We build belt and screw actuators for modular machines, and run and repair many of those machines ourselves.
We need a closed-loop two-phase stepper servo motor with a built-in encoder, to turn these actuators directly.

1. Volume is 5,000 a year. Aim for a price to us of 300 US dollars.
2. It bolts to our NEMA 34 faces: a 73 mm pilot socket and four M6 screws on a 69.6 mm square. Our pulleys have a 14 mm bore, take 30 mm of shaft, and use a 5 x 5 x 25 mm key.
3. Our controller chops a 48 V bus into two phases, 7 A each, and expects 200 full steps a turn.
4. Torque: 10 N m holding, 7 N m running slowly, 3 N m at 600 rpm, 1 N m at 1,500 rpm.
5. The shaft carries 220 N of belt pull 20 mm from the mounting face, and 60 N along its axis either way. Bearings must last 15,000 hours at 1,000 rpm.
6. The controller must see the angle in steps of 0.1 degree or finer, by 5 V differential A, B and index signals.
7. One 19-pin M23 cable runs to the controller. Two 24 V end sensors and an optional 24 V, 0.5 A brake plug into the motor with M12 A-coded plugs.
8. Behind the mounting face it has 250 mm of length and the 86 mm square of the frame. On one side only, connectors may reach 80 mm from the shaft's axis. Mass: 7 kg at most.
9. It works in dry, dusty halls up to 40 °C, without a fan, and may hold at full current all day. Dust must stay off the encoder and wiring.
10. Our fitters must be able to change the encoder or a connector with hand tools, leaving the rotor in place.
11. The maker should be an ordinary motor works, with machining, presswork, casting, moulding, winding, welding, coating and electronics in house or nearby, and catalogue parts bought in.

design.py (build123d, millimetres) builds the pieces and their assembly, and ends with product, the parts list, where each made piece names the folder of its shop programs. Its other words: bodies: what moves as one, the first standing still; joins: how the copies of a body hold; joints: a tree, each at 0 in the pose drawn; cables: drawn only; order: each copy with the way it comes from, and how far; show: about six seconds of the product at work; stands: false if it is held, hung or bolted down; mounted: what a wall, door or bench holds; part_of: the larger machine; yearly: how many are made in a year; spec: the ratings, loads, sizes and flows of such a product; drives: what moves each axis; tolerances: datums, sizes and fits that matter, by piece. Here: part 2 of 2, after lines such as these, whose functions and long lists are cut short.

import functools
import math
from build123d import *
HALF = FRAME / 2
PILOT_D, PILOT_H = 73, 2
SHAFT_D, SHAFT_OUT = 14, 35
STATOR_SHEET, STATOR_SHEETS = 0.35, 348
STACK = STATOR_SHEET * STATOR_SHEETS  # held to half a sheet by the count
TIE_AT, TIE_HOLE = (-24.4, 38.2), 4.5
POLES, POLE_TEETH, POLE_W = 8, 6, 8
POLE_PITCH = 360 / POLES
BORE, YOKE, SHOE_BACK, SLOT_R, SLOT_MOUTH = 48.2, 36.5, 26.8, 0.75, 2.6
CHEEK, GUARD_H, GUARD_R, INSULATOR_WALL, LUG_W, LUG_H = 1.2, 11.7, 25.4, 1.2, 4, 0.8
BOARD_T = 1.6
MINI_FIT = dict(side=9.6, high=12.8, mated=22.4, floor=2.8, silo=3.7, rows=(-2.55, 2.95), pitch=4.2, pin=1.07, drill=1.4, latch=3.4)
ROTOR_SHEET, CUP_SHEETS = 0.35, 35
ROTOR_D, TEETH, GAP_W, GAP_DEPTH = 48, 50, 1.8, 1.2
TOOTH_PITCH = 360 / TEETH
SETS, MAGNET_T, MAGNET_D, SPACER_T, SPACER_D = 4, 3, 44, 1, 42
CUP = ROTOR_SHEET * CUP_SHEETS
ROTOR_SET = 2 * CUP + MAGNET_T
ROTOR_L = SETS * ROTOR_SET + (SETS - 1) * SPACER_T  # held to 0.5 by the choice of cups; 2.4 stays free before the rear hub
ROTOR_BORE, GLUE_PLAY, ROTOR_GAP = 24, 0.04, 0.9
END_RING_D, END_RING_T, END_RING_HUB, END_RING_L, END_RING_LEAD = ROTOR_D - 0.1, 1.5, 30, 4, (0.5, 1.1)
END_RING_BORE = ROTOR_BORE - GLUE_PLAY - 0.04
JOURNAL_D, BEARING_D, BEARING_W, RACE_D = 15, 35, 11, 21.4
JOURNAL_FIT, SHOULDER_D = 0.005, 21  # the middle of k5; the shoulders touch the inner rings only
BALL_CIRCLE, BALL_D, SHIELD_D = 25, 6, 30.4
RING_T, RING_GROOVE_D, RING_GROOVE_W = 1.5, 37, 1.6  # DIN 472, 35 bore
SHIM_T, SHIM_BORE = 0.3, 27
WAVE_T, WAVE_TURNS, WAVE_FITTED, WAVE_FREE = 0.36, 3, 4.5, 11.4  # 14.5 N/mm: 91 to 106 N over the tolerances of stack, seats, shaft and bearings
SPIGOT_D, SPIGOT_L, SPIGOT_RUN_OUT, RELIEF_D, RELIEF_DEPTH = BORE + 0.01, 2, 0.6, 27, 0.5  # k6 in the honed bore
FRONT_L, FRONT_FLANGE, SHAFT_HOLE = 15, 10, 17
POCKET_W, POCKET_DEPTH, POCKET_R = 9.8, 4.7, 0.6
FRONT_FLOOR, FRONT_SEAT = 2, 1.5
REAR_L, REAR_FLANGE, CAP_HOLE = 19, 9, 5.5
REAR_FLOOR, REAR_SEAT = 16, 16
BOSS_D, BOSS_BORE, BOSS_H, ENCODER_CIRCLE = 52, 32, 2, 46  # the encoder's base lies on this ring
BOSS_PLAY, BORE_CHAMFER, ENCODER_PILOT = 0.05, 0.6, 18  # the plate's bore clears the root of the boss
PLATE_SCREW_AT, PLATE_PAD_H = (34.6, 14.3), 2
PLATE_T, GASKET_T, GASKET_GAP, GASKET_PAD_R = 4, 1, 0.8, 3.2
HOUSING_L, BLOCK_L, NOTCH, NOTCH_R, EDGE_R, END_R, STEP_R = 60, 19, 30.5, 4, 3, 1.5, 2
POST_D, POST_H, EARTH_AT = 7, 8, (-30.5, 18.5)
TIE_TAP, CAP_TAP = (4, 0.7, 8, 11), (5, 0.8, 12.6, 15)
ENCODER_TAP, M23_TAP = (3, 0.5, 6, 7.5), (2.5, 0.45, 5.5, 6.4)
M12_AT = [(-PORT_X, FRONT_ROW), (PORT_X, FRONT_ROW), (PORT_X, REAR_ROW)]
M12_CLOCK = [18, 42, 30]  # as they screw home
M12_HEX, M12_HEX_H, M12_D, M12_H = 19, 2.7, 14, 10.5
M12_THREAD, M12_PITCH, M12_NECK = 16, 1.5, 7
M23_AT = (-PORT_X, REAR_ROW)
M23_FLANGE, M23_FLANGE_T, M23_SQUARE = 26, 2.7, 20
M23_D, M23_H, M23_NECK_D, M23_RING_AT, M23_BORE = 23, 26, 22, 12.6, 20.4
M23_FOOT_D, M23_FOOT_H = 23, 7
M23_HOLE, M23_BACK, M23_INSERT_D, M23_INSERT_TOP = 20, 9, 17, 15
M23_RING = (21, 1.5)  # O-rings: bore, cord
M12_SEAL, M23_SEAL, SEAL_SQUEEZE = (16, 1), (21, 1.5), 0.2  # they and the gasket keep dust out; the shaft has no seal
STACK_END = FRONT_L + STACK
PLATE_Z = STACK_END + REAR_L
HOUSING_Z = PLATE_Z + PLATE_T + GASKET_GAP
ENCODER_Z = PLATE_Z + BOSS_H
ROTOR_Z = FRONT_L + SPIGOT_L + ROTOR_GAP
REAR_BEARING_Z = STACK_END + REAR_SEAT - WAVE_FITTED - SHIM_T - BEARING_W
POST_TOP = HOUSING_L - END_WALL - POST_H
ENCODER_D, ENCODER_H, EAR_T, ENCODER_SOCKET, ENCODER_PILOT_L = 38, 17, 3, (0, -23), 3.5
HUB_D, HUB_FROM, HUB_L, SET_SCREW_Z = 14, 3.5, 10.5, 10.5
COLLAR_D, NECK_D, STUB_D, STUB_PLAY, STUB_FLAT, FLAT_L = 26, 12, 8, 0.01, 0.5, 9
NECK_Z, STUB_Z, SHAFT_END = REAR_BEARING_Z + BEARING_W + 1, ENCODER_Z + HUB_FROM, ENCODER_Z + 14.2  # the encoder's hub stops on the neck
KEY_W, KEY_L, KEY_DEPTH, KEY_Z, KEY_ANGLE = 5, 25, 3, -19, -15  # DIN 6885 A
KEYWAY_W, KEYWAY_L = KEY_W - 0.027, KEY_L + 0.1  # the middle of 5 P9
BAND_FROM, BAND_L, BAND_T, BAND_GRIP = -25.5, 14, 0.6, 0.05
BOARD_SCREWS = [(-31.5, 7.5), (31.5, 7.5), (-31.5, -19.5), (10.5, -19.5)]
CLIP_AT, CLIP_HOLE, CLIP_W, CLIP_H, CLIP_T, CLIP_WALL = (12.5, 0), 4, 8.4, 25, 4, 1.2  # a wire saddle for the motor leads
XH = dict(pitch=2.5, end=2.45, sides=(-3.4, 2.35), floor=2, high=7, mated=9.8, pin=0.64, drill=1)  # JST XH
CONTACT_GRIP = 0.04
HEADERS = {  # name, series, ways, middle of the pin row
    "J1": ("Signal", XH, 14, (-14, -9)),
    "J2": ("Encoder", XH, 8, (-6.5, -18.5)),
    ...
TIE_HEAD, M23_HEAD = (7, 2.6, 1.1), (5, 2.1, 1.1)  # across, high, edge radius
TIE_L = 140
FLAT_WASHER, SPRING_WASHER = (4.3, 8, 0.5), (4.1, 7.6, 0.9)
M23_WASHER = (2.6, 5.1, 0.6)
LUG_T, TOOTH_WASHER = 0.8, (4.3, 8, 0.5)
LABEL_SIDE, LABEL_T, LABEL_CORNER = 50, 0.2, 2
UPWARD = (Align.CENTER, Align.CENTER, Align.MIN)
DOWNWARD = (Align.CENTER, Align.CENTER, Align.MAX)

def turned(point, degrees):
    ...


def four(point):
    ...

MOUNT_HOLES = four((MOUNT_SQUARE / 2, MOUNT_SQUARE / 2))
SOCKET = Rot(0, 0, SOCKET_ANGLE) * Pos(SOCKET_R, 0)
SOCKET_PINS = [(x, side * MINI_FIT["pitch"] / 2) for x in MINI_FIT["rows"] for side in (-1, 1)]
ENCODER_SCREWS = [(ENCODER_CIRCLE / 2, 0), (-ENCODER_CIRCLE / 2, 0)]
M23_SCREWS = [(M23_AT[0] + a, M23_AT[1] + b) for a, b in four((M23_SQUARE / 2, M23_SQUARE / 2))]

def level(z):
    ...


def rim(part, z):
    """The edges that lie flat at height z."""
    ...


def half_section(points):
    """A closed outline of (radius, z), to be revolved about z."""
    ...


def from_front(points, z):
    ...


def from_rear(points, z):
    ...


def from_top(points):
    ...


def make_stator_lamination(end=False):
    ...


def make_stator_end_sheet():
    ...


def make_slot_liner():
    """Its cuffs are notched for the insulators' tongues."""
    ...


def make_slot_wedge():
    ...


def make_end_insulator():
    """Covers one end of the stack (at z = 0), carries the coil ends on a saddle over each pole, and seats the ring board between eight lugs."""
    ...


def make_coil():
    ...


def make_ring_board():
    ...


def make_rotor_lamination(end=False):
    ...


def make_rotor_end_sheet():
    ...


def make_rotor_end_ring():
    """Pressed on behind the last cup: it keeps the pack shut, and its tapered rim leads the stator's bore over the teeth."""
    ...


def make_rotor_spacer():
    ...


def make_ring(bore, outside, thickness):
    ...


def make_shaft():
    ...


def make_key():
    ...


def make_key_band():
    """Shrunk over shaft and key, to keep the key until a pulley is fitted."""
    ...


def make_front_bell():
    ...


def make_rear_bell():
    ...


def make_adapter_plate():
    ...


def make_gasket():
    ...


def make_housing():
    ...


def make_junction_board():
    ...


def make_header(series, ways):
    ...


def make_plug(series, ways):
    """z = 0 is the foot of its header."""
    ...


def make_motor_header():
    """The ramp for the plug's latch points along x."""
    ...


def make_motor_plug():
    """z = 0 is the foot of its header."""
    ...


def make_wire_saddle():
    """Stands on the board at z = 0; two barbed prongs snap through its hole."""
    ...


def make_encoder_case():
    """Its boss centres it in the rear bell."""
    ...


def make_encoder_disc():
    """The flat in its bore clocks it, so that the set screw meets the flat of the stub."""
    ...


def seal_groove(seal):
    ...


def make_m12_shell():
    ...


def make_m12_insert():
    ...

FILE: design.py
def make_m23_shell():
    neck, top, groove, (ring, cord) = M23_NECK_D / 2, M23_D / 2, M23_RING_AT, M23_RING
    with BuildPart() as shell:
        with BuildSketch():
            RectangleRounded(M23_FLANGE, M23_FLANGE, 2.5)
            with GridLocations(M23_SQUARE, M23_SQUARE, 2, 2):
                Circle(2.7 / 2, mode=Mode.SUBTRACT)
        extrude(amount=M23_FLANGE_T)
        revolve(half_section([(0, -M23_BACK), (M23_HOLE / 2 - 0.6, -M23_BACK), (M23_HOLE / 2 - 0.1, 0.5 - M23_BACK), (M23_HOLE / 2 - 0.1, 0), (M23_FOOT_D / 2, 0),
                              (M23_FOOT_D / 2, M23_FOOT_H - 0.5), (neck, M23_FOOT_H), (neck, groove - cord - 1), (top, groove - cord), (top, groove - cord / 2), (ring / 2, groove - cord / 2), (ring / 2, groove + cord / 2),
                              (top, groove + cord / 2), (top, M23_H - 0.6), (top - 0.6, M23_H), (0, M23_H)]), Axis.Z)
        revolve(seal_groove(M23_SEAL), Axis.Z, mode=Mode.SUBTRACT)
        with Locations((0, 0, M23_H)):
            CounterBoreHole(M23_INSERT_D / 2, M23_BORE / 2, M23_H - M23_INSERT_TOP)
        with Locations((0, M23_BORE / 2, M23_INSERT_TOP)):  # key
            Box(2, 1.6, 9, align=UPWARD)
    return shell.part


M23_PINS = [(0, 0), *[turned((3.5, 0), 60 * k) for k in range(6)], *[turned((6.8, 0), 30 * k + 15) for k in range(12)]]
M23_PIN_D, M23_PIN_L, M23_PIN_SUNK = 1.2, 14, 4


def make_m23_insert():
    with BuildPart() as insert:
        with Locations((0, 0, -M23_BACK)):
            Cylinder((M23_INSERT_D + CONTACT_GRIP) / 2, M23_BACK + M23_INSERT_TOP, align=UPWARD)
        with Locations(from_rear(M23_PINS, M23_INSERT_TOP)):
            Hole((M23_PIN_D - CONTACT_GRIP) / 2, M23_PIN_SUNK)
    return insert.part


def make_m23_pin():
    with BuildPart() as pin:
        Cylinder(M23_PIN_D / 2, M23_PIN_L, align=UPWARD)
        chamfer(rim(pin, M23_PIN_L), 0.3)
    return pin.part


def make_o_ring(bore, cord):
    with BuildPart() as ring:
        Torus((bore + cord) / 2, cord / 2)
    return ring.part


def make_bearing_rings():
    with BuildPart() as inner:
        add(make_ring(JOURNAL_D, RACE_D, BEARING_W))
        with Locations((0, 0, BEARING_W / 2)):
            Torus(BALL_CIRCLE / 2, BALL_D / 2 + 0.03, mode=Mode.SUBTRACT)
    with BuildPart() as outer:
        add(make_ring(RACE_D + 0.6, BEARING_D, BEARING_W))
        chamfer([e for e in outer.edges().filter_by(GeomType.CIRCLE) if e.radius > BEARING_D / 2 - 1], 0.3)
        with Locations((0, 0, BEARING_W / 2)):
            Torus(BALL_CIRCLE / 2, BALL_D / 2)
        with Locations((0, 0, 0), (0, 0, BEARING_W)):
            Cylinder(SHIELD_D / 2, 0.8, mode=Mode.SUBTRACT)
    return inner.part, outer.part


def make_retaining_ring():
    with BuildPart() as ring:
        with BuildSketch():
            Circle(RING_GROOVE_D / 2)
            with Locations((0, 0.7)):
                Circle(RING_GROOVE_D / 2 - 2.7, mode=Mode.SUBTRACT)
            with PolarLocations(15, 2, 72, 72):
                Circle(2.6)
                Circle(1.2, mode=Mode.SUBTRACT)
            with Locations((0, RING_GROOVE_D / 2)):
                Rectangle(7, 5, mode=Mode.SUBTRACT)
        extrude(amount=RING_T)
    return ring.part


def make_wave_spring():
    rise = (WAVE_FITTED + 0.3 - WAVE_T) / WAVE_TURNS
    with BuildPart() as spring:
        for turn in range(WAVE_TURNS):
            edges = [Edge.make_spline([(*turned((r, 0), a + 45 * turn), rise * (turn + 0.5 + math.cos(math.radians(4 * a)) / 2)) for a in range(0, 360, 9)], periodic=True)
                     for r in (SHIM_BORE / 2 + 0.5 + 0.1 * (turn % 2), BEARING_D / 2 - 0.3 - 0.1 * (turn % 2))]
            add(Solid.extrude(Face.make_surface_from_curves(*edges), (0, 0, WAVE_T)))
    return spring.part


def make_earth_lug():
    with BuildPart() as lug:
        with BuildSketch():
            Circle(4)
            with Locations((5, 0)):
                Rectangle(10, 3.6)
            Circle(4.3 / 2, mode=Mode.SUBTRACT)
        extrude(amount=LUG_T)
        with Locations(Location((9, 0, 1.9), (0, 90, 0))):
            Cylinder(1.9, 6)
    return lug.part


def make_spring_washer(bore, outside, thickness):
    ring = make_ring(bore, outside, thickness)
    with BuildPart() as washer:
        add(ring)
        with Locations((0, outside / 2)):
            Box(0.5, outside, 3 * thickness, mode=Mode.SUBTRACT)
    return washer.part


def make_pan_screw(d, length, head):
    across, high, edge = head
    with BuildPart() as screw:
        Cylinder(across / 2, high, align=UPWARD)
        fillet(rim(screw, high), edge)
        Cylinder(d / 2, length, align=DOWNWARD)
        chamfer(rim(screw, -length), 0.12 * d)
        for plane in (Plane.XZ, Plane.YZ):  # cross recess
            with BuildSketch(plane):
                Polygon((-0.52 * d, high), (-0.15 * d, high - 0.55 * d), (0.15 * d, high - 0.55 * d), (0.52 * d, high), align=None)
            extrude(amount=0.11 * d, both=True, mode=Mode.SUBTRACT)
    return screw.part


CAP_HEADS = {3: (5.5, 2.5), 4: (7, 3), 5: (8.5, 4)}  # ISO 4762: head, key


def make_cap_screw(d, length):
    head, key = CAP_HEADS[d]
    with BuildPart() as screw:
        Cylinder(head / 2, d, align=UPWARD)
        chamfer(rim(screw, d), d / 10)
        Cylinder(d / 2, length, align=DOWNWARD)
        chamfer(rim(screw, -length), 0.12 * d)
        with BuildSketch(level(d)):
            RegularPolygon(key / 2, 6, major_radius=False)
        extrude(amount=-0.55 * d, mode=Mode.SUBTRACT)
    return screw.part


def make_warning_label():
    with BuildPart() as label:
        with BuildSketch() as triangle:
            Polygon(*[turned((0, LABEL_SIDE / math.sqrt(3)), 120 * k) for k in range(3)], align=None)
            fillet(triangle.vertices(), LABEL_CORNER)
        extrude(amount=LABEL_T)
    return label.part


def make_set_screw():
    with BuildPart() as screw:
        Cylinder(3 / 2, 4, align=DOWNWARD)
        chamfer(rim(screw, -4), 0.36)
        with BuildSketch():
            RegularPolygon(1.5 / 2, 6, major_radius=False)
        extrude(amount=-1.6, mode=Mode.SUBTRACT)
    return screw.part


# ---------------------------------------------------------------- places

MOTOR = Location(Plane((0, 0, HALF), (-1, 0, 0), (0, 1, 0)))
OVER = Rot(180, 0, 0)
ROTOR = MOTOR * Rot(0, 0, KEY_ANGLE)
HOUSING = MOTOR * Pos(0, 0, HOUSING_Z)
BOARD = HOUSING * Location((0, 0, POST_TOP), (0, 180, 0))
ENCODER = MOTOR * Pos(0, 0, ENCODER_Z)
ENCODER_PLUG = ENCODER * Pos(*ENCODER_SOCKET, ENCODER_H - XH["high"])
M12_PLACES = [HOUSING * place for place in from_top(M12_AT)]
M23 = HOUSING * from_top([M23_AT])[0]
EARTH = HOUSING * from_front([EARTH_AT], POST_TOP)[0]
RING_BOARD = MOTOR * Pos(0, 0, STACK_END + GUARD_H)
MOTOR_SOCKET = RING_BOARD * Pos(0, 0, BOARD_T) * SOCKET
COIL_PLACES = [MOTOR * Location((0, 0, FRONT_L), (0, 0, k * POLE_PITCH)) for k in range(POLES)]
SET_STARTS = [ROTOR_Z + k * (ROTOR_SET + SPACER_T) for k in range(SETS)]
TIE_SEAT = POCKET_DEPTH - FLAT_WASHER[2] - SPRING_WASHER[2]


def stator_sheet_place(k):
    return MOTOR * Location((0, 0, FRONT_L + k * STATOR_SHEET), (0, 0, 90 * k))


def cup_places():
    """The north cups are turned over. Neighbouring sets face like pole to like pole."""
    return [ROTOR * Pos(0, 0, start + over * CUP) * (OVER if over else Rot())
            for k, z in enumerate(SET_STARTS) for start, over in ((z, k % 2 == 0), (z + CUP + MAGNET_T, k % 2 == 1))]


def header_places(kind):
    return [BOARD * Pos(*middle, BOARD_T) for name, _, _, middle in HEADERS.values() if name == kind]


if __name__ == "__main__":
    stator_sheet, rotor_sheet, coil = make_stator_lamination(), make_rotor_lamination(), make_coil()
    rotor_end_sheet = make_rotor_end_sheet()
    liner, wedge, insulator = make_slot_liner(), make_slot_wedge(), make_end_insulator()
    magnet, spacer = make_ring(ROTOR_BORE + 0.1, MAGNET_D, MAGNET_T), make_rotor_spacer()
    inner_ring, outer_ring = make_bearing_rings()
    tie_screw, flat_washer, spring_washer = make_pan_screw(TIE_TAP[0], TIE_L, TIE_HEAD), make_ring(*FLAT_WASHER), make_spring_washer(*SPRING_WASHER)
    m3_screw, cap_screw, m23_screw = make_cap_screw(3, 8), make_cap_screw(5, 25), make_pan_screw(M23_TAP[0], 8, M23_HEAD)
    m12_shell, m12_insert, m12_seal, m23_pin = make_m12_shell(), make_m12_insert(), make_o_ring(*M12_SEAL), make_m23_pin()
    m23_washer = make_spring_washer(*M23_WASHER)
    header = {name: make_header(series, ways) for name, series, ways, _ in HEADERS.values()}
    plug = {name: make_plug(series, ways) for name, series, ways, _ in HEADERS.values()}
    assembly = Compound(children=[
        MOTOR * make_front_bell(),  # Front bell-1
        *[stator_sheet_place(k) * stator_sheet for k in range(STATOR_SHEETS - 1)],  # Stator lamination
        stator_sheet_place(STATOR_SHEETS - 1) * make_stator_end_sheet(),  # Stator end sheet-1
        *[place * liner for place in COIL_PLACES],  # Slot liner
        MOTOR * Pos(0, 0, FRONT_L) * OVER * insulator,  # End insulator-1
        MOTOR * Pos(0, 0, STACK_END) * insulator,  # End insulator-2
        *[place * coil for place in COIL_PLACES],  # Coil
        *[place * Rot(0, 0, POLE_PITCH / 2) * Location((SHOE_BACK, 0, STACK / 2), (0, 90, 0)) * wedge for place in COIL_PLACES],  # Slot wedge
        RING_BOARD * make_ring_board(),  # Ring board-1
        MOTOR_SOCKET * make_motor_header(),  # Motor header-1
        MOTOR_SOCKET * make_motor_plug(),  # Motor plug-1
        ROTOR * make_shaft(),  # Shaft-1
        *[cup * Pos(0, 0, n * ROTOR_SHEET) * rotor_sheet for cup in cup_places() for n in range(CUP_SHEETS - 1)],  # Rotor lamination
        *[cup * Pos(0, 0, CUP - ROTOR_SHEET) * rotor_end_sheet for cup in cup_places()],  # Rotor end sheet
        *[ROTOR * Pos(0, 0, z + CUP) * magnet for z in SET_STARTS],  # Rotor magnet
        *[ROTOR * Pos(0, 0, z - SPACER_T) * spacer for z in SET_STARTS[1:]],  # Rotor spacer
        ROTOR * Pos(0, 0, ROTOR_Z + ROTOR_L) * make_rotor_end_ring(),  # Rotor end ring-1
        ROTOR * Pos(SHAFT_D / 2 - KEY_DEPTH, 0, KEY_Z) * make_key(),  # Key-1
        ROTOR * Pos(0, 0, BAND_FROM) * make_key_band(),  # Key band-1
        *[MOTOR * Pos(0, 0, z) * inner_ring for z in (FRONT_SEAT, REAR_BEARING_Z)],  # Bearing inner ring
        *[MOTOR * Pos(0, 0, z) * outer_ring for z in (FRONT_SEAT, REAR_BEARING_Z)],  # Bearing outer ring
        MOTOR * Pos(0, 0, FRONT_SEAT + BEARING_W) * make_retaining_ring(),  # Retaining ring-1
        MOTOR * Pos(0, 0, REAR_BEARING_Z + BEARING_W) * make_ring(SHIM_BORE, BEARING_D - 0.2, SHIM_T),  # Shim-1
        MOTOR * Pos(0, 0, STACK_END + REAR_SEAT - WAVE_FITTED) * make_wave_spring(),  # Wave spring-1
        MOTOR * Pos(0, 0, STACK_END) * make_rear_bell(),  # Rear bell-1
        *[MOTOR * place * flat_washer for place in from_front(four(TIE_AT), POCKET_DEPTH)],  # Tie washer
        *[MOTOR * place * spring_washer for place in from_front(four(TIE_AT), POCKET_DEPTH - FLAT_WASHER[2])],  # Spring washer
        *[MOTOR * place * tie_screw for place in from_front(four(TIE_AT), TIE_SEAT)],  # Tie screw
        MOTOR * Pos(0, 0, PLATE_Z) * make_adapter_plate(),  # Adapter plate-1
        *[MOTOR * place * m3_screw for place in from_rear(four(PLATE_SCREW_AT), PLATE_Z + PLATE_T)],  # Plate screw, thread lock
        ENCODER * make_encoder_case(),  # Encoder case-1
        ENCODER * Rot(0, 0, KEY_ANGLE) * make_encoder_disc(),  # Encoder disc-1
        ENCODER * Rot(0, 0, KEY_ANGLE) * Location((STUB_D / 2 - STUB_FLAT + 4, 0, SET_SCREW_Z), (0, 90, 0)) * make_set_screw(),  # Hub set screw, nylon patch-1
        *[ENCODER * place * m3_screw for place in from_rear(ENCODER_SCREWS, EAR_T)],  # Encoder screw, nylon patch
        MOTOR * Pos(0, 0, PLATE_Z + PLATE_T) * make_gasket(),  # Gasket-1
        HOUSING * make_housing(),  # Housing-1
        HOUSING * Pos(0, 0, HOUSING_L) * make_warning_label(),  # Warning label-1
        *[MOTOR * place * cap_screw for place in from_front(MOUNT_HOLES, PLATE_Z - REAR_FLANGE)],  # Housing screw, thread lock
        *[place * Rot(0, 0, clock) * m12_shell for place, clock in zip(M12_PLACES, M12_CLOCK)],  # M12 socket
        *[place * Rot(0, 0, clock) * m12_insert for place, clock in zip(M12_PLACES, M12_CLOCK)],  # M12 insert
        *[place * Pos(0, 0, M12_SEAL[1] * (1 - SEAL_SQUEEZE) / 2) * m12_seal for place in M12_PLACES],  # M12 O-ring
        M23 * make_m23_shell(),  # M23 receptacle-1
        M23 * make_m23_insert(),  # M23 insert-1
        *[M23 * place * m23_pin for place in from_rear(M23_PINS, M23_INSERT_TOP - M23_PIN_SUNK)],  # M23 pin
        M23 * Pos(0, 0, M23_SEAL[1] * (1 - SEAL_SQUEEZE) / 2) * make_o_ring(*M23_SEAL),  # M23 O-ring-1
        M23 * Pos(0, 0, M23_RING_AT) * make_o_ring(*M23_RING),  # M23 O-ring-2
        *[HOUSING * place * Pos(0, 0, M23_FLANGE_T) * m23_washer for place in from_top(M23_SCREWS)],  # M23 washer
        *[HOUSING * place * Pos(0, 0, M23_FLANGE_T + M23_WASHER[2]) * m23_screw for place in from_top(M23_SCREWS)],  # M23 screw
        EARTH * make_ring(*TOOTH_WASHER),  # Tooth washer-1
        EARTH * Pos(0, 0, TOOTH_WASHER[2]) * make_earth_lug(),  # Earth lug-1
        EARTH * Pos(0, 0, TOOTH_WASHER[2] + LUG_T) * make_cap_screw(4, 8),  # Earth screw-1
        BOARD * make_junction_board(),  # Junction board-1
        *[BOARD * place * m3_screw for place in from_rear(BOARD_SCREWS, BOARD_T)],  # Board screw
        BOARD * Pos(*CLIP_AT, BOARD_T) * make_wire_saddle(),  # Wire saddle-1
        *[place * header["Signal"] for place in header_places("Signal")],  # Signal header
        *[place * header["Encoder"] for place in header_places("Encoder")],  # Encoder header
        *[place * header["Sensor"] for place in header_places("Sensor")],  # Sensor header
        *[place * header["Brake"] for place in header_places("Brake")],  # Brake header
        *[place * header["Phase"] for place in header_places("Phase")],  # Phase header
        *[place * plug["Signal"] for place in header_places("Signal")],  # Signal plug
        *[place * plug["Encoder"] for place in (*header_places("Encoder"), ENCODER_PLUG)],  # Encoder plug
        *[place * plug["Sensor"] for place in header_places("Sensor")],  # Sensor plug
        *[place * plug["Brake"] for place in header_places("Brake")],  # Brake plug
        *[place * plug["Phase"] for place in header_places("Phase")],  # Phase plug
    ])


# ---------------------------------------------------------------- wiring

def at(place, x=0, y=0, z=0):
    return [round(v, 2) for v in (place * Pos(x, y, z)).position]


def point(place, spot, heading):
    """A cable's point and direction, given in a piece's coordinates."""
    way = Vector(at(place, *Vector(heading).normalized())) - place.position
    return ["frame", at(place, *spot), [round(v, 2) for v in way]]


def cable(d, finish, *through):
    return {"d": d, "finish": finish, "through": list(through)}


def header_point(reference, pin, way):
    _, series, ways, (x, y) = HEADERS[reference]
    return point(BOARD, (x + (pin - (ways + 1) / 2) * series["pitch"], y + sum(series["sides"]) / 2, BOARD_T + series["mated"]), (0, 0, way))


def motor_lead(k, pin, colour):
    """From the motor's plug through the saddle, in the middle of the housing, to J7. The loop beyond the saddle lets the housing stand 45 off."""
    row, side = pin // 2 - 0.5, pin % 2 - 0.5
    x, z = -CLIP_AT[0] - 2.2 * side, 27.5 + 2.2 * row
    return cable(LEAD_D, colour, point(MOTOR_SOCKET, (*SOCKET_PINS[pin], MINI_FIT["mated"]), (0, 0, 1)),
                 point(HOUSING, (-21, 13.5 - 3 * side, 18.6 + 2.2 * row), (1, 0, 0.15)), point(HOUSING, (x, 3, z - 1), (0, -1, 0.2)), point(HOUSING, (x, -3, z), (0, -1, 0)),
                 point(HOUSING, (x + 5, -25, z - 5), (0, -1, -0.4)), point(HOUSING, (-16, -33.5 + 3 * side, 17 + 3 * row), (-1, 0, 0)), header_point("J7", k + 1, -1))


def m23_point(pin):
    return point(M23, (*M23_PINS[pin], -M23_BACK), (0, 0, -1))


def m12_point(k):
    return point(M12_PLACES[k], (0, 0, -M12_NECK), (0, 0, -1))


LEAD_D = 1.8  # 1 mm2, PTFE
PHASE_COLOURS = ["black plastic", "green plastic", "red plastic", "blue plastic"]  # A+, A-, B+, B-
PHASE_PINS = [3, 1, 2, 0]  # of the motor's plug

# Supply rails, all from the outside controller through the 19 pins of the M23:
#   phases A and B, chopped from a 48 V bus, 7 A each: M23 - J6 - board - J7 - motor leads - motor plug - ring board - two pairs of coils.
#   5 V, 0.1 A, for the encoder, with A, B and index back in pairs: M23 - J1 - board - J2 - encoder cable.
#   24 V, 0.2 A through a resettable fuse that holds 0.29 A at 85 C, for two end sensors, with a signal back from each: M23 - J1 - J3, J4 - front M12 sockets.
#   24 V, 0.5 A, switched by the controller, for an outside power-off brake: M23 - J1 - J5 - rear M12 socket.
#   earth: M23 - ring lug - housing - the plate's corner pads - rear bell - spigot in the honed bore - stack - front bell.
# The stop button belongs to the controller's safety module, which cuts the bus and the brake's supply.
CABLES = [
    *[motor_lead(k, pin, colour) for k, (pin, colour) in enumerate(zip(PHASE_PINS, PHASE_COLOURS))],
    *[cable(LEAD_D, colour, m23_point(pin), point(HOUSING, (-17 - 2.4 * k, 20, 33), (-0.2, -1, -1.3)),
            point(HOUSING, (-19.5 - 3.6 * k, 4, 21), (-0.1, -1, 0)), header_point("J6", k + 1, -1))
      for k, (pin, colour) in enumerate(zip((8, 9, 10, 11), PHASE_COLOURS))],
    cable(3, "grey plastic", m23_point(18), point(HOUSING, (-6, 20, 36), (0.2, -1, -1.1)), point(HOUSING, (2, 2, 24), (0.4, -1, 0)), header_point("J1", 10.5, -1)),
    cable(2.6, "grey plastic", m23_point(7), point(HOUSING, (-1, 21, 33), (0.8, -1, -0.9)), point(HOUSING, (17, -1, 25.5), (0.9, -1, 0.1)), header_point("J1", 3.5, -1)),
    cable(2.6, "black plastic", point(ENCODER_PLUG, (0, sum(XH["sides"]) / 2, XH["mated"]), (0, 0, 1)), point(HOUSING, (10, -26, 26), (1, -0.2, 0)),
          point(HOUSING, (29, -8, 20), (0, 1, -0.2)), point(HOUSING, (18, 12, 17.5), (-1, 0, 0)), point(HOUSING, (7, -3, 17.5), (0, -1, 0)), header_point("J2", 4.5, -1)),
    cable(2.4, "grey plastic", m12_point(1), header_point("J3", 2, -1)),
    cable(2.4, "grey plastic", m12_point(0), header_point("J4", 2, -1)),
    cable(2, "grey plastic", m12_point(2), point(HOUSING, (17, 25, 35), (0.2, -0.8, -1)), point(HOUSING, (20, 15.5, 28), (0.2, -1, 0)), header_point("J5", 1.5, -1)),
    cable(2.4, "#9acd32 plastic", m23_point(1), point(EARTH, (12, 0, TOOTH_WASHER[2] + 1.9), (-1, 0, 0))),
]


# ---------------------------------------------------------------- product

def copies(name, count):
    return [f"{name}-{k + 1}" for k in range(count)]


def put(names, way=None, travel=None, **more):
    step = {"put": [names] if isinstance(names, str) else names}
    return {**step, **({"from": way, "travel": travel} if way else {}), **more}


def made(folder, material, finish, **more):
    return {"folder": folder, "material": material, "finish": finish, **more}


def bought(name, finish, material, grams, **more):
    return {"bought": name, "finish": finish, "material": material, "grams": grams, **more}


def thread(male, d, pitch, start, end):
    return {"male": male, "d": d, "pitch": pitch, "from": list(start), "to": list(end)}


def tapped(tap, places):
    return [thread(False, tap[0], tap[1], at(place), at(place, z=-tap[2])) for place in places]


FRONT, REAR, TOP = [0, -1, 0], [0, 1, 0], [0, 0, 1]
KEY_WAY = point(ROTOR, (0, 0, 0), (1, 0, 0))[2]
STATOR = [*copies("Stator lamination", STATOR_SHEETS - 1), "Stator end sheet-1"]
CUPS = [[*copies("Rotor lamination", (k + 1) * (CUP_SHEETS - 1))[1 - CUP_SHEETS:], f"Rotor end sheet-{k + 1}"] for k in range(2 * SETS)]
ROTOR_PACK = [name for k in range(SETS) for name in (*[f"Rotor spacer-{k}"] * (k > 0), f"@cup {2 * k + 1}", f"Rotor magnet-{k + 1}", f"@cup {2 * k + 2}")]
ROTOR_STACK = [*(name for cup in CUPS for name in cup), *copies("Rotor magnet", SETS), *copies("Rotor spacer", SETS - 1)]
LINERS, COILS, WEDGES = copies("Slot liner", POLES), copies("Coil", POLES), copies("Slot wedge", POLES)
CUP_WAYS = [[round(v) for v in point(cup, (0, 0, 0), (0, 0, 1))[2]] for cup in cup_places()]
BOARD_PLUGS = [f"{name} plug-{[h[0] for h in HEADERS.values()][:k + 1].count(name)}" for k, (name, *_) in enumerate(HEADERS.values())]
BOARD_HEADERS = [name.replace("plug", "header") for name in BOARD_PLUGS]
BEARING_NAME = "ball bearing 6202-2Z C3, shielded and greased for life"
ENCODER_NAME = "optical kit encoder, 1000 lines, 5 V, differential A, B and index, 8 bore, with centring boss and set screw"
M12_NAME = "M12 A-coded panel socket, 4 way, 4 A, M16 x 1.5 front mounting, with leads"
M23_NAME = "M23 flange receptacle, 19 pins, 8 A, with leads"
SEAT_FLOOR_R, END_RING_BORE_AT = (RELIEF_D + BEARING_D) / 4, [END_RING_BORE / 2, 0, END_RING_L / 2]
STATOR_TOOTH, ROTOR_TOOTH = turned((BORE / 2, 0, STATOR_SHEET / 2), TOOTH_PITCH / 2), turned((ROTOR_D / 2, 0, ROTOR_SHEET / 2), -TOOTH_PITCH / 4)
CASTING, PAINT, IRON = "aluminium A380", "#2c2c30 paint", "electrical steel M270-35A"

product = {
    "name": "NEMA 34 hybrid stepper servo motor, 157 mm",
    "yearly": 5000,
    "part_of": "belt or screw actuator of a modular machine",
    "stands": False,
    "mounted": ["Front bell-1"],
    "pieces": {
        # black wherever it is cast, sides and recess too; only the turned faces are bright
        "Front bell": made("front_bell", CASTING, "aluminium", inside=PAINT),
        "Stator lamination": made("stator_lamination", IRON, PAINT),
        "Stator end sheet": made("stator_end_sheet", IRON, PAINT),
        "Slot liner": made("slot_liner", "PET", "white plastic", flexible=True),
        "End insulator": made("end_insulator", "PA6-GF30", "white plastic"),
        "Coil": made("coil", "copper", "copper", flexible=True),
        "Slot wedge": made("slot_wedge", "PET", "white plastic", flexible=True),
        "Ring board": made("ring_board", "FR4", "green plastic"),
        "Shaft": made("shaft", "stainless steel 303", "stainless steel"),
        "Rotor lamination": made("rotor_lamination", IRON, "steel"),
        "Rotor end sheet": made("rotor_end_sheet", IRON, "steel"),
        "Rotor end ring": made("rotor_end_ring", "aluminium 6061-T6", "aluminium"),
        "Rotor spacer": made("rotor_spacer", "aluminium 5052-H32", "aluminium"),
        "Rear bell": made("rear_bell", CASTING, PAINT, threads=[
            *tapped(TIE_TAP, from_front(four(TIE_AT), 0)), *tapped(ENCODER_TAP, from_rear(ENCODER_SCREWS, REAR_L + BOSS_H)),
            *tapped((3, 0.5, REAR_L - REAR_FLOOR + PLATE_PAD_H), from_rear(four(PLATE_SCREW_AT), REAR_L))]),
        "Adapter plate": made("adapter_plate", CASTING, PAINT),
        "Gasket": made("gasket", "rubber NBR", "black rubber"),
        "Housing": made("housing", CASTING, PAINT),
        "Junction board": made("junction_board", "FR4", "green plastic"),
        "Rotor magnet": bought(f"ring magnet {MAGNET_D} x {ROTOR_BORE + 0.1} x {MAGNET_T}, NdFeB N38SH, axial, supplied unmagnetised", "nickel", "neodymium magnet", 24),
        "Key": bought("parallel key DIN 6885 A 5 x 5 x 25", "steel", "steel C45", 4.7),
        "Key band": bought(f"heat-shrink sleeve 19/9, {BAND_L} long", "black rubber", "rubber", 0.4),
        "Bearing inner ring": bought(BEARING_NAME, "steel", "bearing steel 100Cr6", 13),
        "Bearing outer ring": bought(BEARING_NAME, "steel", "bearing steel 100Cr6", 32),
        "Retaining ring": bought("internal circlip DIN 472 35 x 1.5", "blackened steel", "spring steel", 3.5, flexible=True),
        "Shim": bought("bearing shim 27 x 35 x 0.3", "steel", "spring steel", 0.9),

        "Wave spring": bought(f"crest-to-crest wave spring for a 35 bore, {WAVE_TURNS} turns, free height {WAVE_FREE}, 100 N at {WAVE_FITTED}", "steel", "spring steel", 2.7, flexible=True),
        "Motor header": bought("Molex Mini-Fit Plus HCS board header, 4 way, 12 A, 105 C", "white plastic", "PA6", 1.3),
        "Motor plug": bought("Molex Mini-Fit crimp plug with Plus HCS contacts, 4 way, 12 A, 105 C", "white plastic", "PA6", 1.4),
        "Wire saddle": bought(f"snap-in wire saddle clip, {CLIP_H} high, for a hole of {CLIP_HOLE}", "white plastic", "PA6", 0.4, flexible=True),
        "Tie washer": bought("washer ISO 7092 M4", "zinc steel", "steel", 0.15),
        "Spring washer": bought("spring lock washer DIN 127 B M4", "zinc steel", "spring steel", 0.2),
        "Tie screw": bought("long screw M4 x 140, 20 of thread, cross-recessed pan head", "zinc steel", "steel", 14,
                            threads=[thread(True, *TIE_TAP[:2], (0, 0, 20 - TIE_L), (0, 0, -TIE_L))]),
        "Plate screw, thread lock": {"bought": "ISO4762 M3x8"},
        "Encoder case": bought(ENCODER_NAME, "black plastic", "PC", 14),
        "Encoder disc": bought(ENCODER_NAME, "aluminium", "aluminium 6061-T6", 3.5,
                               threads=[thread(False, 3, 0.5, (HUB_D / 2, 0, SET_SCREW_Z), (STUB_D / 2, 0, SET_SCREW_Z))]),
        "Hub set screw, nylon patch": bought(ENCODER_NAME, "blackened steel", "steel", 0.15, threads=[thread(True, 3, 0.5, (0, 0, 0), (0, 0, -4))]),  # comes in the hub
        "Encoder screw, nylon patch": {"bought": "ISO4762 M3x8"},
        "Housing screw, thread lock": {"bought": "ISO4762 M5x25", "finish": "blackened steel"},
        "M12 socket": bought(M12_NAME, "nickel", "brass C360", 18, threads=[
            thread(True, M12_THREAD, M12_PITCH, (0, 0, 0), (0, 0, -M12_NECK)), thread(False, 12, 1, (0, 0, M12_H), (0, 0, M12_H - 6))]),
        "M12 insert": bought(M12_NAME, "black plastic", "PA6-GF30", 2),
        "M12 O-ring": {"bought": "ORING 16x1"},
        "M23 receptacle": bought(M23_NAME, "nickel", "zinc", 31),
        "M23 insert": bought(M23_NAME, "black plastic", "PBT-GF30", 8),
        "M23 pin": bought(M23_NAME, "gold", "brass C360", 0.15),
        "M23 O-ring": {"bought": "ORING 21x1.5"},
        "M23 washer": bought("spring lock washer DIN 127 B M2.5", "stainless steel", "stainless steel 304", 0.07),
        "M23 screw": {"bought": "ISO7045 M2.5x8", "finish": "stainless steel"},
        "Tooth washer": bought("serrated lock washer DIN 6798 A M4", "zinc steel", "spring steel", 0.15),
        "Earth lug": bought("earth ring terminal M4 for 1.5 mm2", "tin", "copper", 0.9),
        "Warning label": bought(f"hot-surface warning label ISO 7010 W017, {LABEL_SIDE} a side, self-adhesive polyester, 120 C", "#f5c400 plastic", "PET", 0.3),
        "Earth screw": bought("thread-forming screw DIN 7500 E M4 x 8", "zinc steel", "steel", 1.8, threads=[thread(True, 4, -0.7, (0, 0, 0), (0, 0, -8))]),
        "Board screw": bought("thread-forming screw DIN 7500 E M3 x 8", "zinc steel", "steel", 0.9, threads=[thread(True, 3, -0.5, (0, 0, 0), (0, 0, -8))]),
        **{f"{name} {part}": bought(f"JST {'XH' if series is XH else 'VH'} {kind}, {ways} way, {3 if series is XH else 10} A", "white plastic", "PA6", round(grams * ways * series["pin"], 1))
           for name, series, ways, _ in HEADERS.values() for part, kind, grams in (("header", "board header", 0.3), ("plug", "crimp plug", 0.25))},
    },
    "bodies": {
        "frame": [],
        "rotor": ["Shaft-1", *ROTOR_STACK, "Rotor end ring-1", "Key-1", "Key band-1", *copies("Bearing inner ring", 2), "Encoder disc-1", "Hub set screw, nylon patch-1"],
    },
    "joins": [
        # baked varnish bonds the interlocked sheets, liners, wedges, insulators and coils wherever they touch
        *[[a, b, "glue"] for a, b in zip(STATOR, STATOR[1:])],
        *[[name, STATOR[STATOR_SHEETS // 2], "glue"] for name in LINERS], *[[a, b, "glue"] for a, b in zip(WEDGES, COILS)],
        ["End insulator-1", STATOR[0], "glue"], ["End insulator-2", STATOR[-1], "glue"],
        *[[name, f"End insulator-{k}", "glue"] for name in COILS for k in (1, 2)],
        ["Ring board-1", "End insulator-2", "glue"], *[[name, "Ring board-1", "solder"] for name in (*COILS, "Motor header-1")],
        *[[name, "Shaft-1", "glue"] for name in ROTOR_STACK],  # cured with all tabs against one flank of their keyway, which lines the teeth up
        ["Rotor end ring-1", "Shaft-1", "press"],
        *[[name, "Shaft-1", "press"] for name in copies("Bearing inner ring", 2)],  # with retaining compound: the front one holds the rotor against 2 kN
        ["Key band-1", "Shaft-1", "press"],  # shrunk on with hot air
        ["Warning label-1", "Housing-1", "glue"],  # by its own adhesive
        # inserts and pins come latched in their bought connectors
        *[[f"M12 insert-{k}", f"M12 socket-{k}", "press"] for k in (1, 2, 3)],
        ["M23 insert-1", "M23 receptacle-1", "press"], *[[name, "M23 insert-1", "press"] for name in copies("M23 pin", len(M23_PINS))],
        *[[name, "Junction board-1", "solder"] for name in BOARD_HEADERS], ["Wire saddle-1", "Junction board-1", "snap"],
        # the plugs hold by their contacts and latches, and come off by hand
        *[[a, b, "press"] for a, b in zip(BOARD_PLUGS + ["Encoder plug-2", "Motor plug-1"], BOARD_HEADERS + ["Encoder case-1", "Motor header-1"])],
    ],
    "joints": [{"name": "shaft", "type": "hinge", "on": "frame", "moves": "rotor", "at": at(MOTOR), "axis": FRONT}],
    # All eight coils drive all four magnets. The torques hold at low speed, and fall to 3 N m at 600 rpm and 1 N m at the top speed
    "drives": [{"joint": "shaft", "by": ["Coil-1", "Rotor magnet-2"], "rated": 7, "peak": 10, "speed": 9000, "brake": False}],
    "cables": CABLES,
    "order": [
        # The dies stack and interlock the sheets, and part each stack at its end sheet
        {"group": "stack", "steps": [put(STATOR[-1]), *[put(name, FRONT, 5) for name in STATOR[-2::-1]]]},
        *[{"group": f"cup {k + 1}", "steps": [put(cup[-1]), *[put(name, [-v for v in way], 5) for name in cup[-2::-1]]]} for k, (cup, way) in enumerate(zip(CUPS, CUP_WAYS))],
        {"group": "ring board", "steps": [put("Ring board-1"), put("Motor header-1", REAR, 10)]},
        {"group": "stator", "steps": [  # then varnished, with the header capped, baked, honed and painted
            put("@stack"), put(LINERS, REAR, STACK + 5), put("End insulator-1", FRONT, 10), put("End insulator-2", REAR, 10),
            *[put(name, in_place="wound") for name in COILS], put(WEDGES, REAR, STACK + 20), put("@ring board", REAR, 10)]},
        {"group": "rotor", "steps": [
            put("Shaft-1"), *[put(name, REAR, SHAFT_END - ROTOR_Z + 5) for name in ROTOR_PACK],
            put("Rotor end ring-1", REAR, 45),  # then cured, ground, and magnetised in a pulse fixture, north toward the cups that are turned over
            put(["Bearing inner ring-2", "Bearing outer ring-2"], REAR, 40)]},  # pressed by its inner ring, with the shaft's front shoulder on a tubular anvil
        {"group": "rear bell", "steps": [put("Rear bell-1"), put("Wave spring-1", FRONT, 25), put("Shim-1", FRONT, 25)]},
        {"group": "board", "steps": [put("Junction board-1"), put(BOARD_HEADERS, FRONT, 10), put("Wire saddle-1", FRONT, 10)]},
        {"group": "encoder", "steps": [put(["Encoder case-1", "Encoder disc-1", "Hub set screw, nylon patch-1"])]},
        *[{"group": f"socket {k}", "steps": [put([f"M12 socket-{k}", f"M12 insert-{k}"]), put(f"M12 O-ring-{k}", [0, 0, -1], 12)]} for k in (1, 2, 3)],
        {"group": "receptacle", "steps": [put(["M23 receptacle-1", "M23 insert-1", *copies("M23 pin", len(M23_PINS))]), put("M23 O-ring-1", [0, 0, -1], 14)]},
        {"group": "housing", "steps": [
            put("Housing-1"), put("@board", FRONT, 55), put(copies("Board screw", 4), FRONT, 60),
            *[put(f"@socket {k}", TOP, 15) for k in (1, 2, 3)], put("@receptacle", TOP, 15),
            put(copies("M23 washer", 4), TOP, 30), put(copies("M23 screw", 4), TOP, 35), put("M23 O-ring-2", TOP, 20),
            put("Tooth washer-1", FRONT, 55), put("Earth lug-1", FRONT, 55), put("Earth screw-1", FRONT, 60),
            put(BOARD_PLUGS, FRONT, 15)]},  # the motor leads and the encoder's cable hang out of the mouth, with a plug at each free end
        put("Front bell-1"),
        put(["Bearing inner ring-1", "Bearing outer ring-1"], REAR, 20),
        put("Retaining ring-1", REAR, 10),
        put("@rotor", REAR, 60),  # the ram bears on the rear inner ring, and a sleeve through the bell's hole backs the front one
        put("@stator", REAR, 175),  # on a guide mandrel over the shaft's neck, which keeps the teeth apart
        put("@rear bell", REAR, 45),
        put(copies("Tie washer", 4), FRONT, 10),
        put(copies("Spring washer", 4), FRONT, 10),
        put(copies("Tie screw", 4), FRONT, TIE_L + 10),
        put("Adapter plate-1", REAR, 25),
        put(copies("Plate screw, thread lock", 4), REAR, 15),
        put("@encoder", REAR, 25),  # to the shaft's shoulder; a key through the case's window tightens the set screw
        put(copies("Encoder screw, nylon patch", 2), REAR, 25),
        put("Gasket-1", REAR, 25),
        put(["Encoder plug-2", "Motor plug-1"], REAR, 15),  # both on the motor's open rear face
        put("@housing", REAR, 30),
        *[put(f"Housing screw, thread lock-{k + 1}", path=[[0, -30, 0], [-x / 2, 0, y / 2]]) for k, (x, y) in enumerate(MOUNT_HOLES)],
        put("Warning label-1", REAR, 10),
        put("Key-1", KEY_WAY, 10),
        put("Key band-1", FRONT, 30),
    ],
    "show": [
        {"move": {"shaft": 90}, "seconds": 0.7}, {"move": {"shaft": 180}, "seconds": 0.7}, {"move": {"shaft": 270}, "seconds": 0.7},
        {"move": {"shaft": 1080}, "seconds": 2}, {"move": {"shaft": 0}, "seconds": 2.2},
    ],
    # The air gap of 0.1: spigots 0.007, seats' position 0.006, outer rings' play 0.012 (0.023 warm), and 0.005 each for the rotor's run-out and
    # the bore's straightness. The belt's pull and that of the magnets (15 N a micron) bend the shaft until the rotor lies about 0.06 off at the most.
    "tolerances": {
        "Front bell": {"general": "ISO 2768-mK", "datums": [[HALF - 2, 0, FRONT_L], [SPIGOT_D / 2, 0, FRONT_L + SPIGOT_L / 2]], "features": [
            {"at": [SPIGOT_D / 2, 0, FRONT_L + SPIGOT_L / 2], "size": "js6"},
            {"at": [BEARING_D / 2, 0, FRONT_SEAT + BEARING_W / 2], "size": "JS6", "position": 0.012, "ra": 0.8},
            {"at": [SEAT_FLOOR_R, 0, FRONT_SEAT], "place": 0.05},
            {"at": [PILOT_D / 2, 0, -PILOT_H / 2], "size": "h7", "position": 0.05}]},
        "Rear bell": {"general": "ISO 2768-mK", "datums": [[HALF - 2, 0, 0], [SPIGOT_D / 2, 0, -SPIGOT_L / 2]], "features": [
            {"at": [SPIGOT_D / 2, 0, -SPIGOT_L / 2], "size": "js6"},
            {"at": [BEARING_D / 2, 0, REAR_SEAT / 2], "size": "H6", "position": 0.012, "ra": 0.8},
            {"at": [SEAT_FLOOR_R, 0, REAR_SEAT], "place": 0.05},
            {"at": [ENCODER_PILOT / 2, 0, REAR_L - 1], "size": "H7", "position": 0.02},
            {"at": [0, ENCODER_CIRCLE / 2, REAR_L + BOSS_H], "place": 0.05},
            {"at": [(BOSS_D - BOSS_PLAY) / 2, 0, REAR_L + BOSS_H / 2], "size": "js8"}]},
        "Adapter plate": {"general": "ISO 2768-mK", "datums": [[HALF - 2, 0, 0], [BOSS_D / 2, 0, PLATE_T / 2]], "features": [
            {"at": [BOSS_D / 2, 0, PLATE_T / 2], "size": "H8"},
            {"at": [HALF - 3, HALF - 8, PLATE_T + GASKET_GAP], "place": 0.05}]},
        "Shaft": {"general": "ISO 2768-mK", "datums": [[1 - SHOULDER_D / 2, 0, FRONT_SEAT + BEARING_W], [-JOURNAL_D / 2, 0, FRONT_SEAT + BEARING_W / 2]], "features": [
            {"at": [-SHAFT_D / 2, 0, KEY_Z], "size": "h6", "position": 0.02, "ra": 0.8},
            *[{"at": [SHAFT_D / 2 - KEY_DEPTH / 2, 0, KEY_Z + end * KEYWAY_L / 2], "size": "JS9"} for end in (-1, 1)],  # the keyway's width
            *[{"at": [-JOURNAL_D / 2, 0, z + BEARING_W / 2], "size": "js5", "ra": 0.4} for z in (FRONT_SEAT, REAR_BEARING_Z)],
            {"at": [(GLUE_PLAY - ROTOR_BORE) / 2, 0, ROTOR_Z + ROTOR_L / 2], "size": "js6", "position": 0.01},
            {"at": [-STUB_D / 2, 0, SHAFT_END - FLAT_L / 2], "size": "js6", "position": 0.02},
            *[{"at": [-r, 0, z], "place": 0.1} for r, z in ((COLLAR_D / 2 - 0.6, ROTOR_Z), (SHOULDER_D / 2 - 1, REAR_BEARING_Z), (NECK_D / 2 - 1, STUB_Z))]]},
        "Rotor end ring": {"general": "ISO 2768-mK", "datums": [[END_RING_HUB / 2, 0, 0], END_RING_BORE_AT], "features": [
            {"at": END_RING_BORE_AT, "size": "JS7"}, {"at": [END_RING_D / 2, 0, 0.2], "size": "h8", "position": 0.02}]},
        **{name: {"general": "ISO 2768-fH", "datums": [[YOKE + 2, 0, 0], STATOR_TOOTH], "features": [{"at": STATOR_TOOTH, "size": "H6", "ra": 0.8}]}
           for name in ("Stator lamination", "Stator end sheet")},
        **{name: {"general": "ISO 2768-fH", "datums": [[SPACER_D / 2 - 3, 0, 0], ROTOR_TOOTH], "features": [
            {"at": ROTOR_TOOTH, "size": "h6", "ra": 0.8}, {"at": [-ROTOR_BORE / 2, 0, ROTOR_SHEET / 2], "size": "H10"}]}
           for name in ("Rotor lamination", "Rotor end sheet")},
    },
    "spec": {
        "grams": 6000,
        "volts": 48, "rpm": 1500,
        "mates": [["Front bell-1", "NEMA 34"]],
        "loads": [{"on": "Shaft-1", "newtons": 220, "way": [0, 0, -1], "at": at(MOTOR, z=-20)}, {"on": "Shaft-1", "newtons": 60, "way": REAR},
                  {"joint": "shaft", "newton_metres": 10}],
    },
}
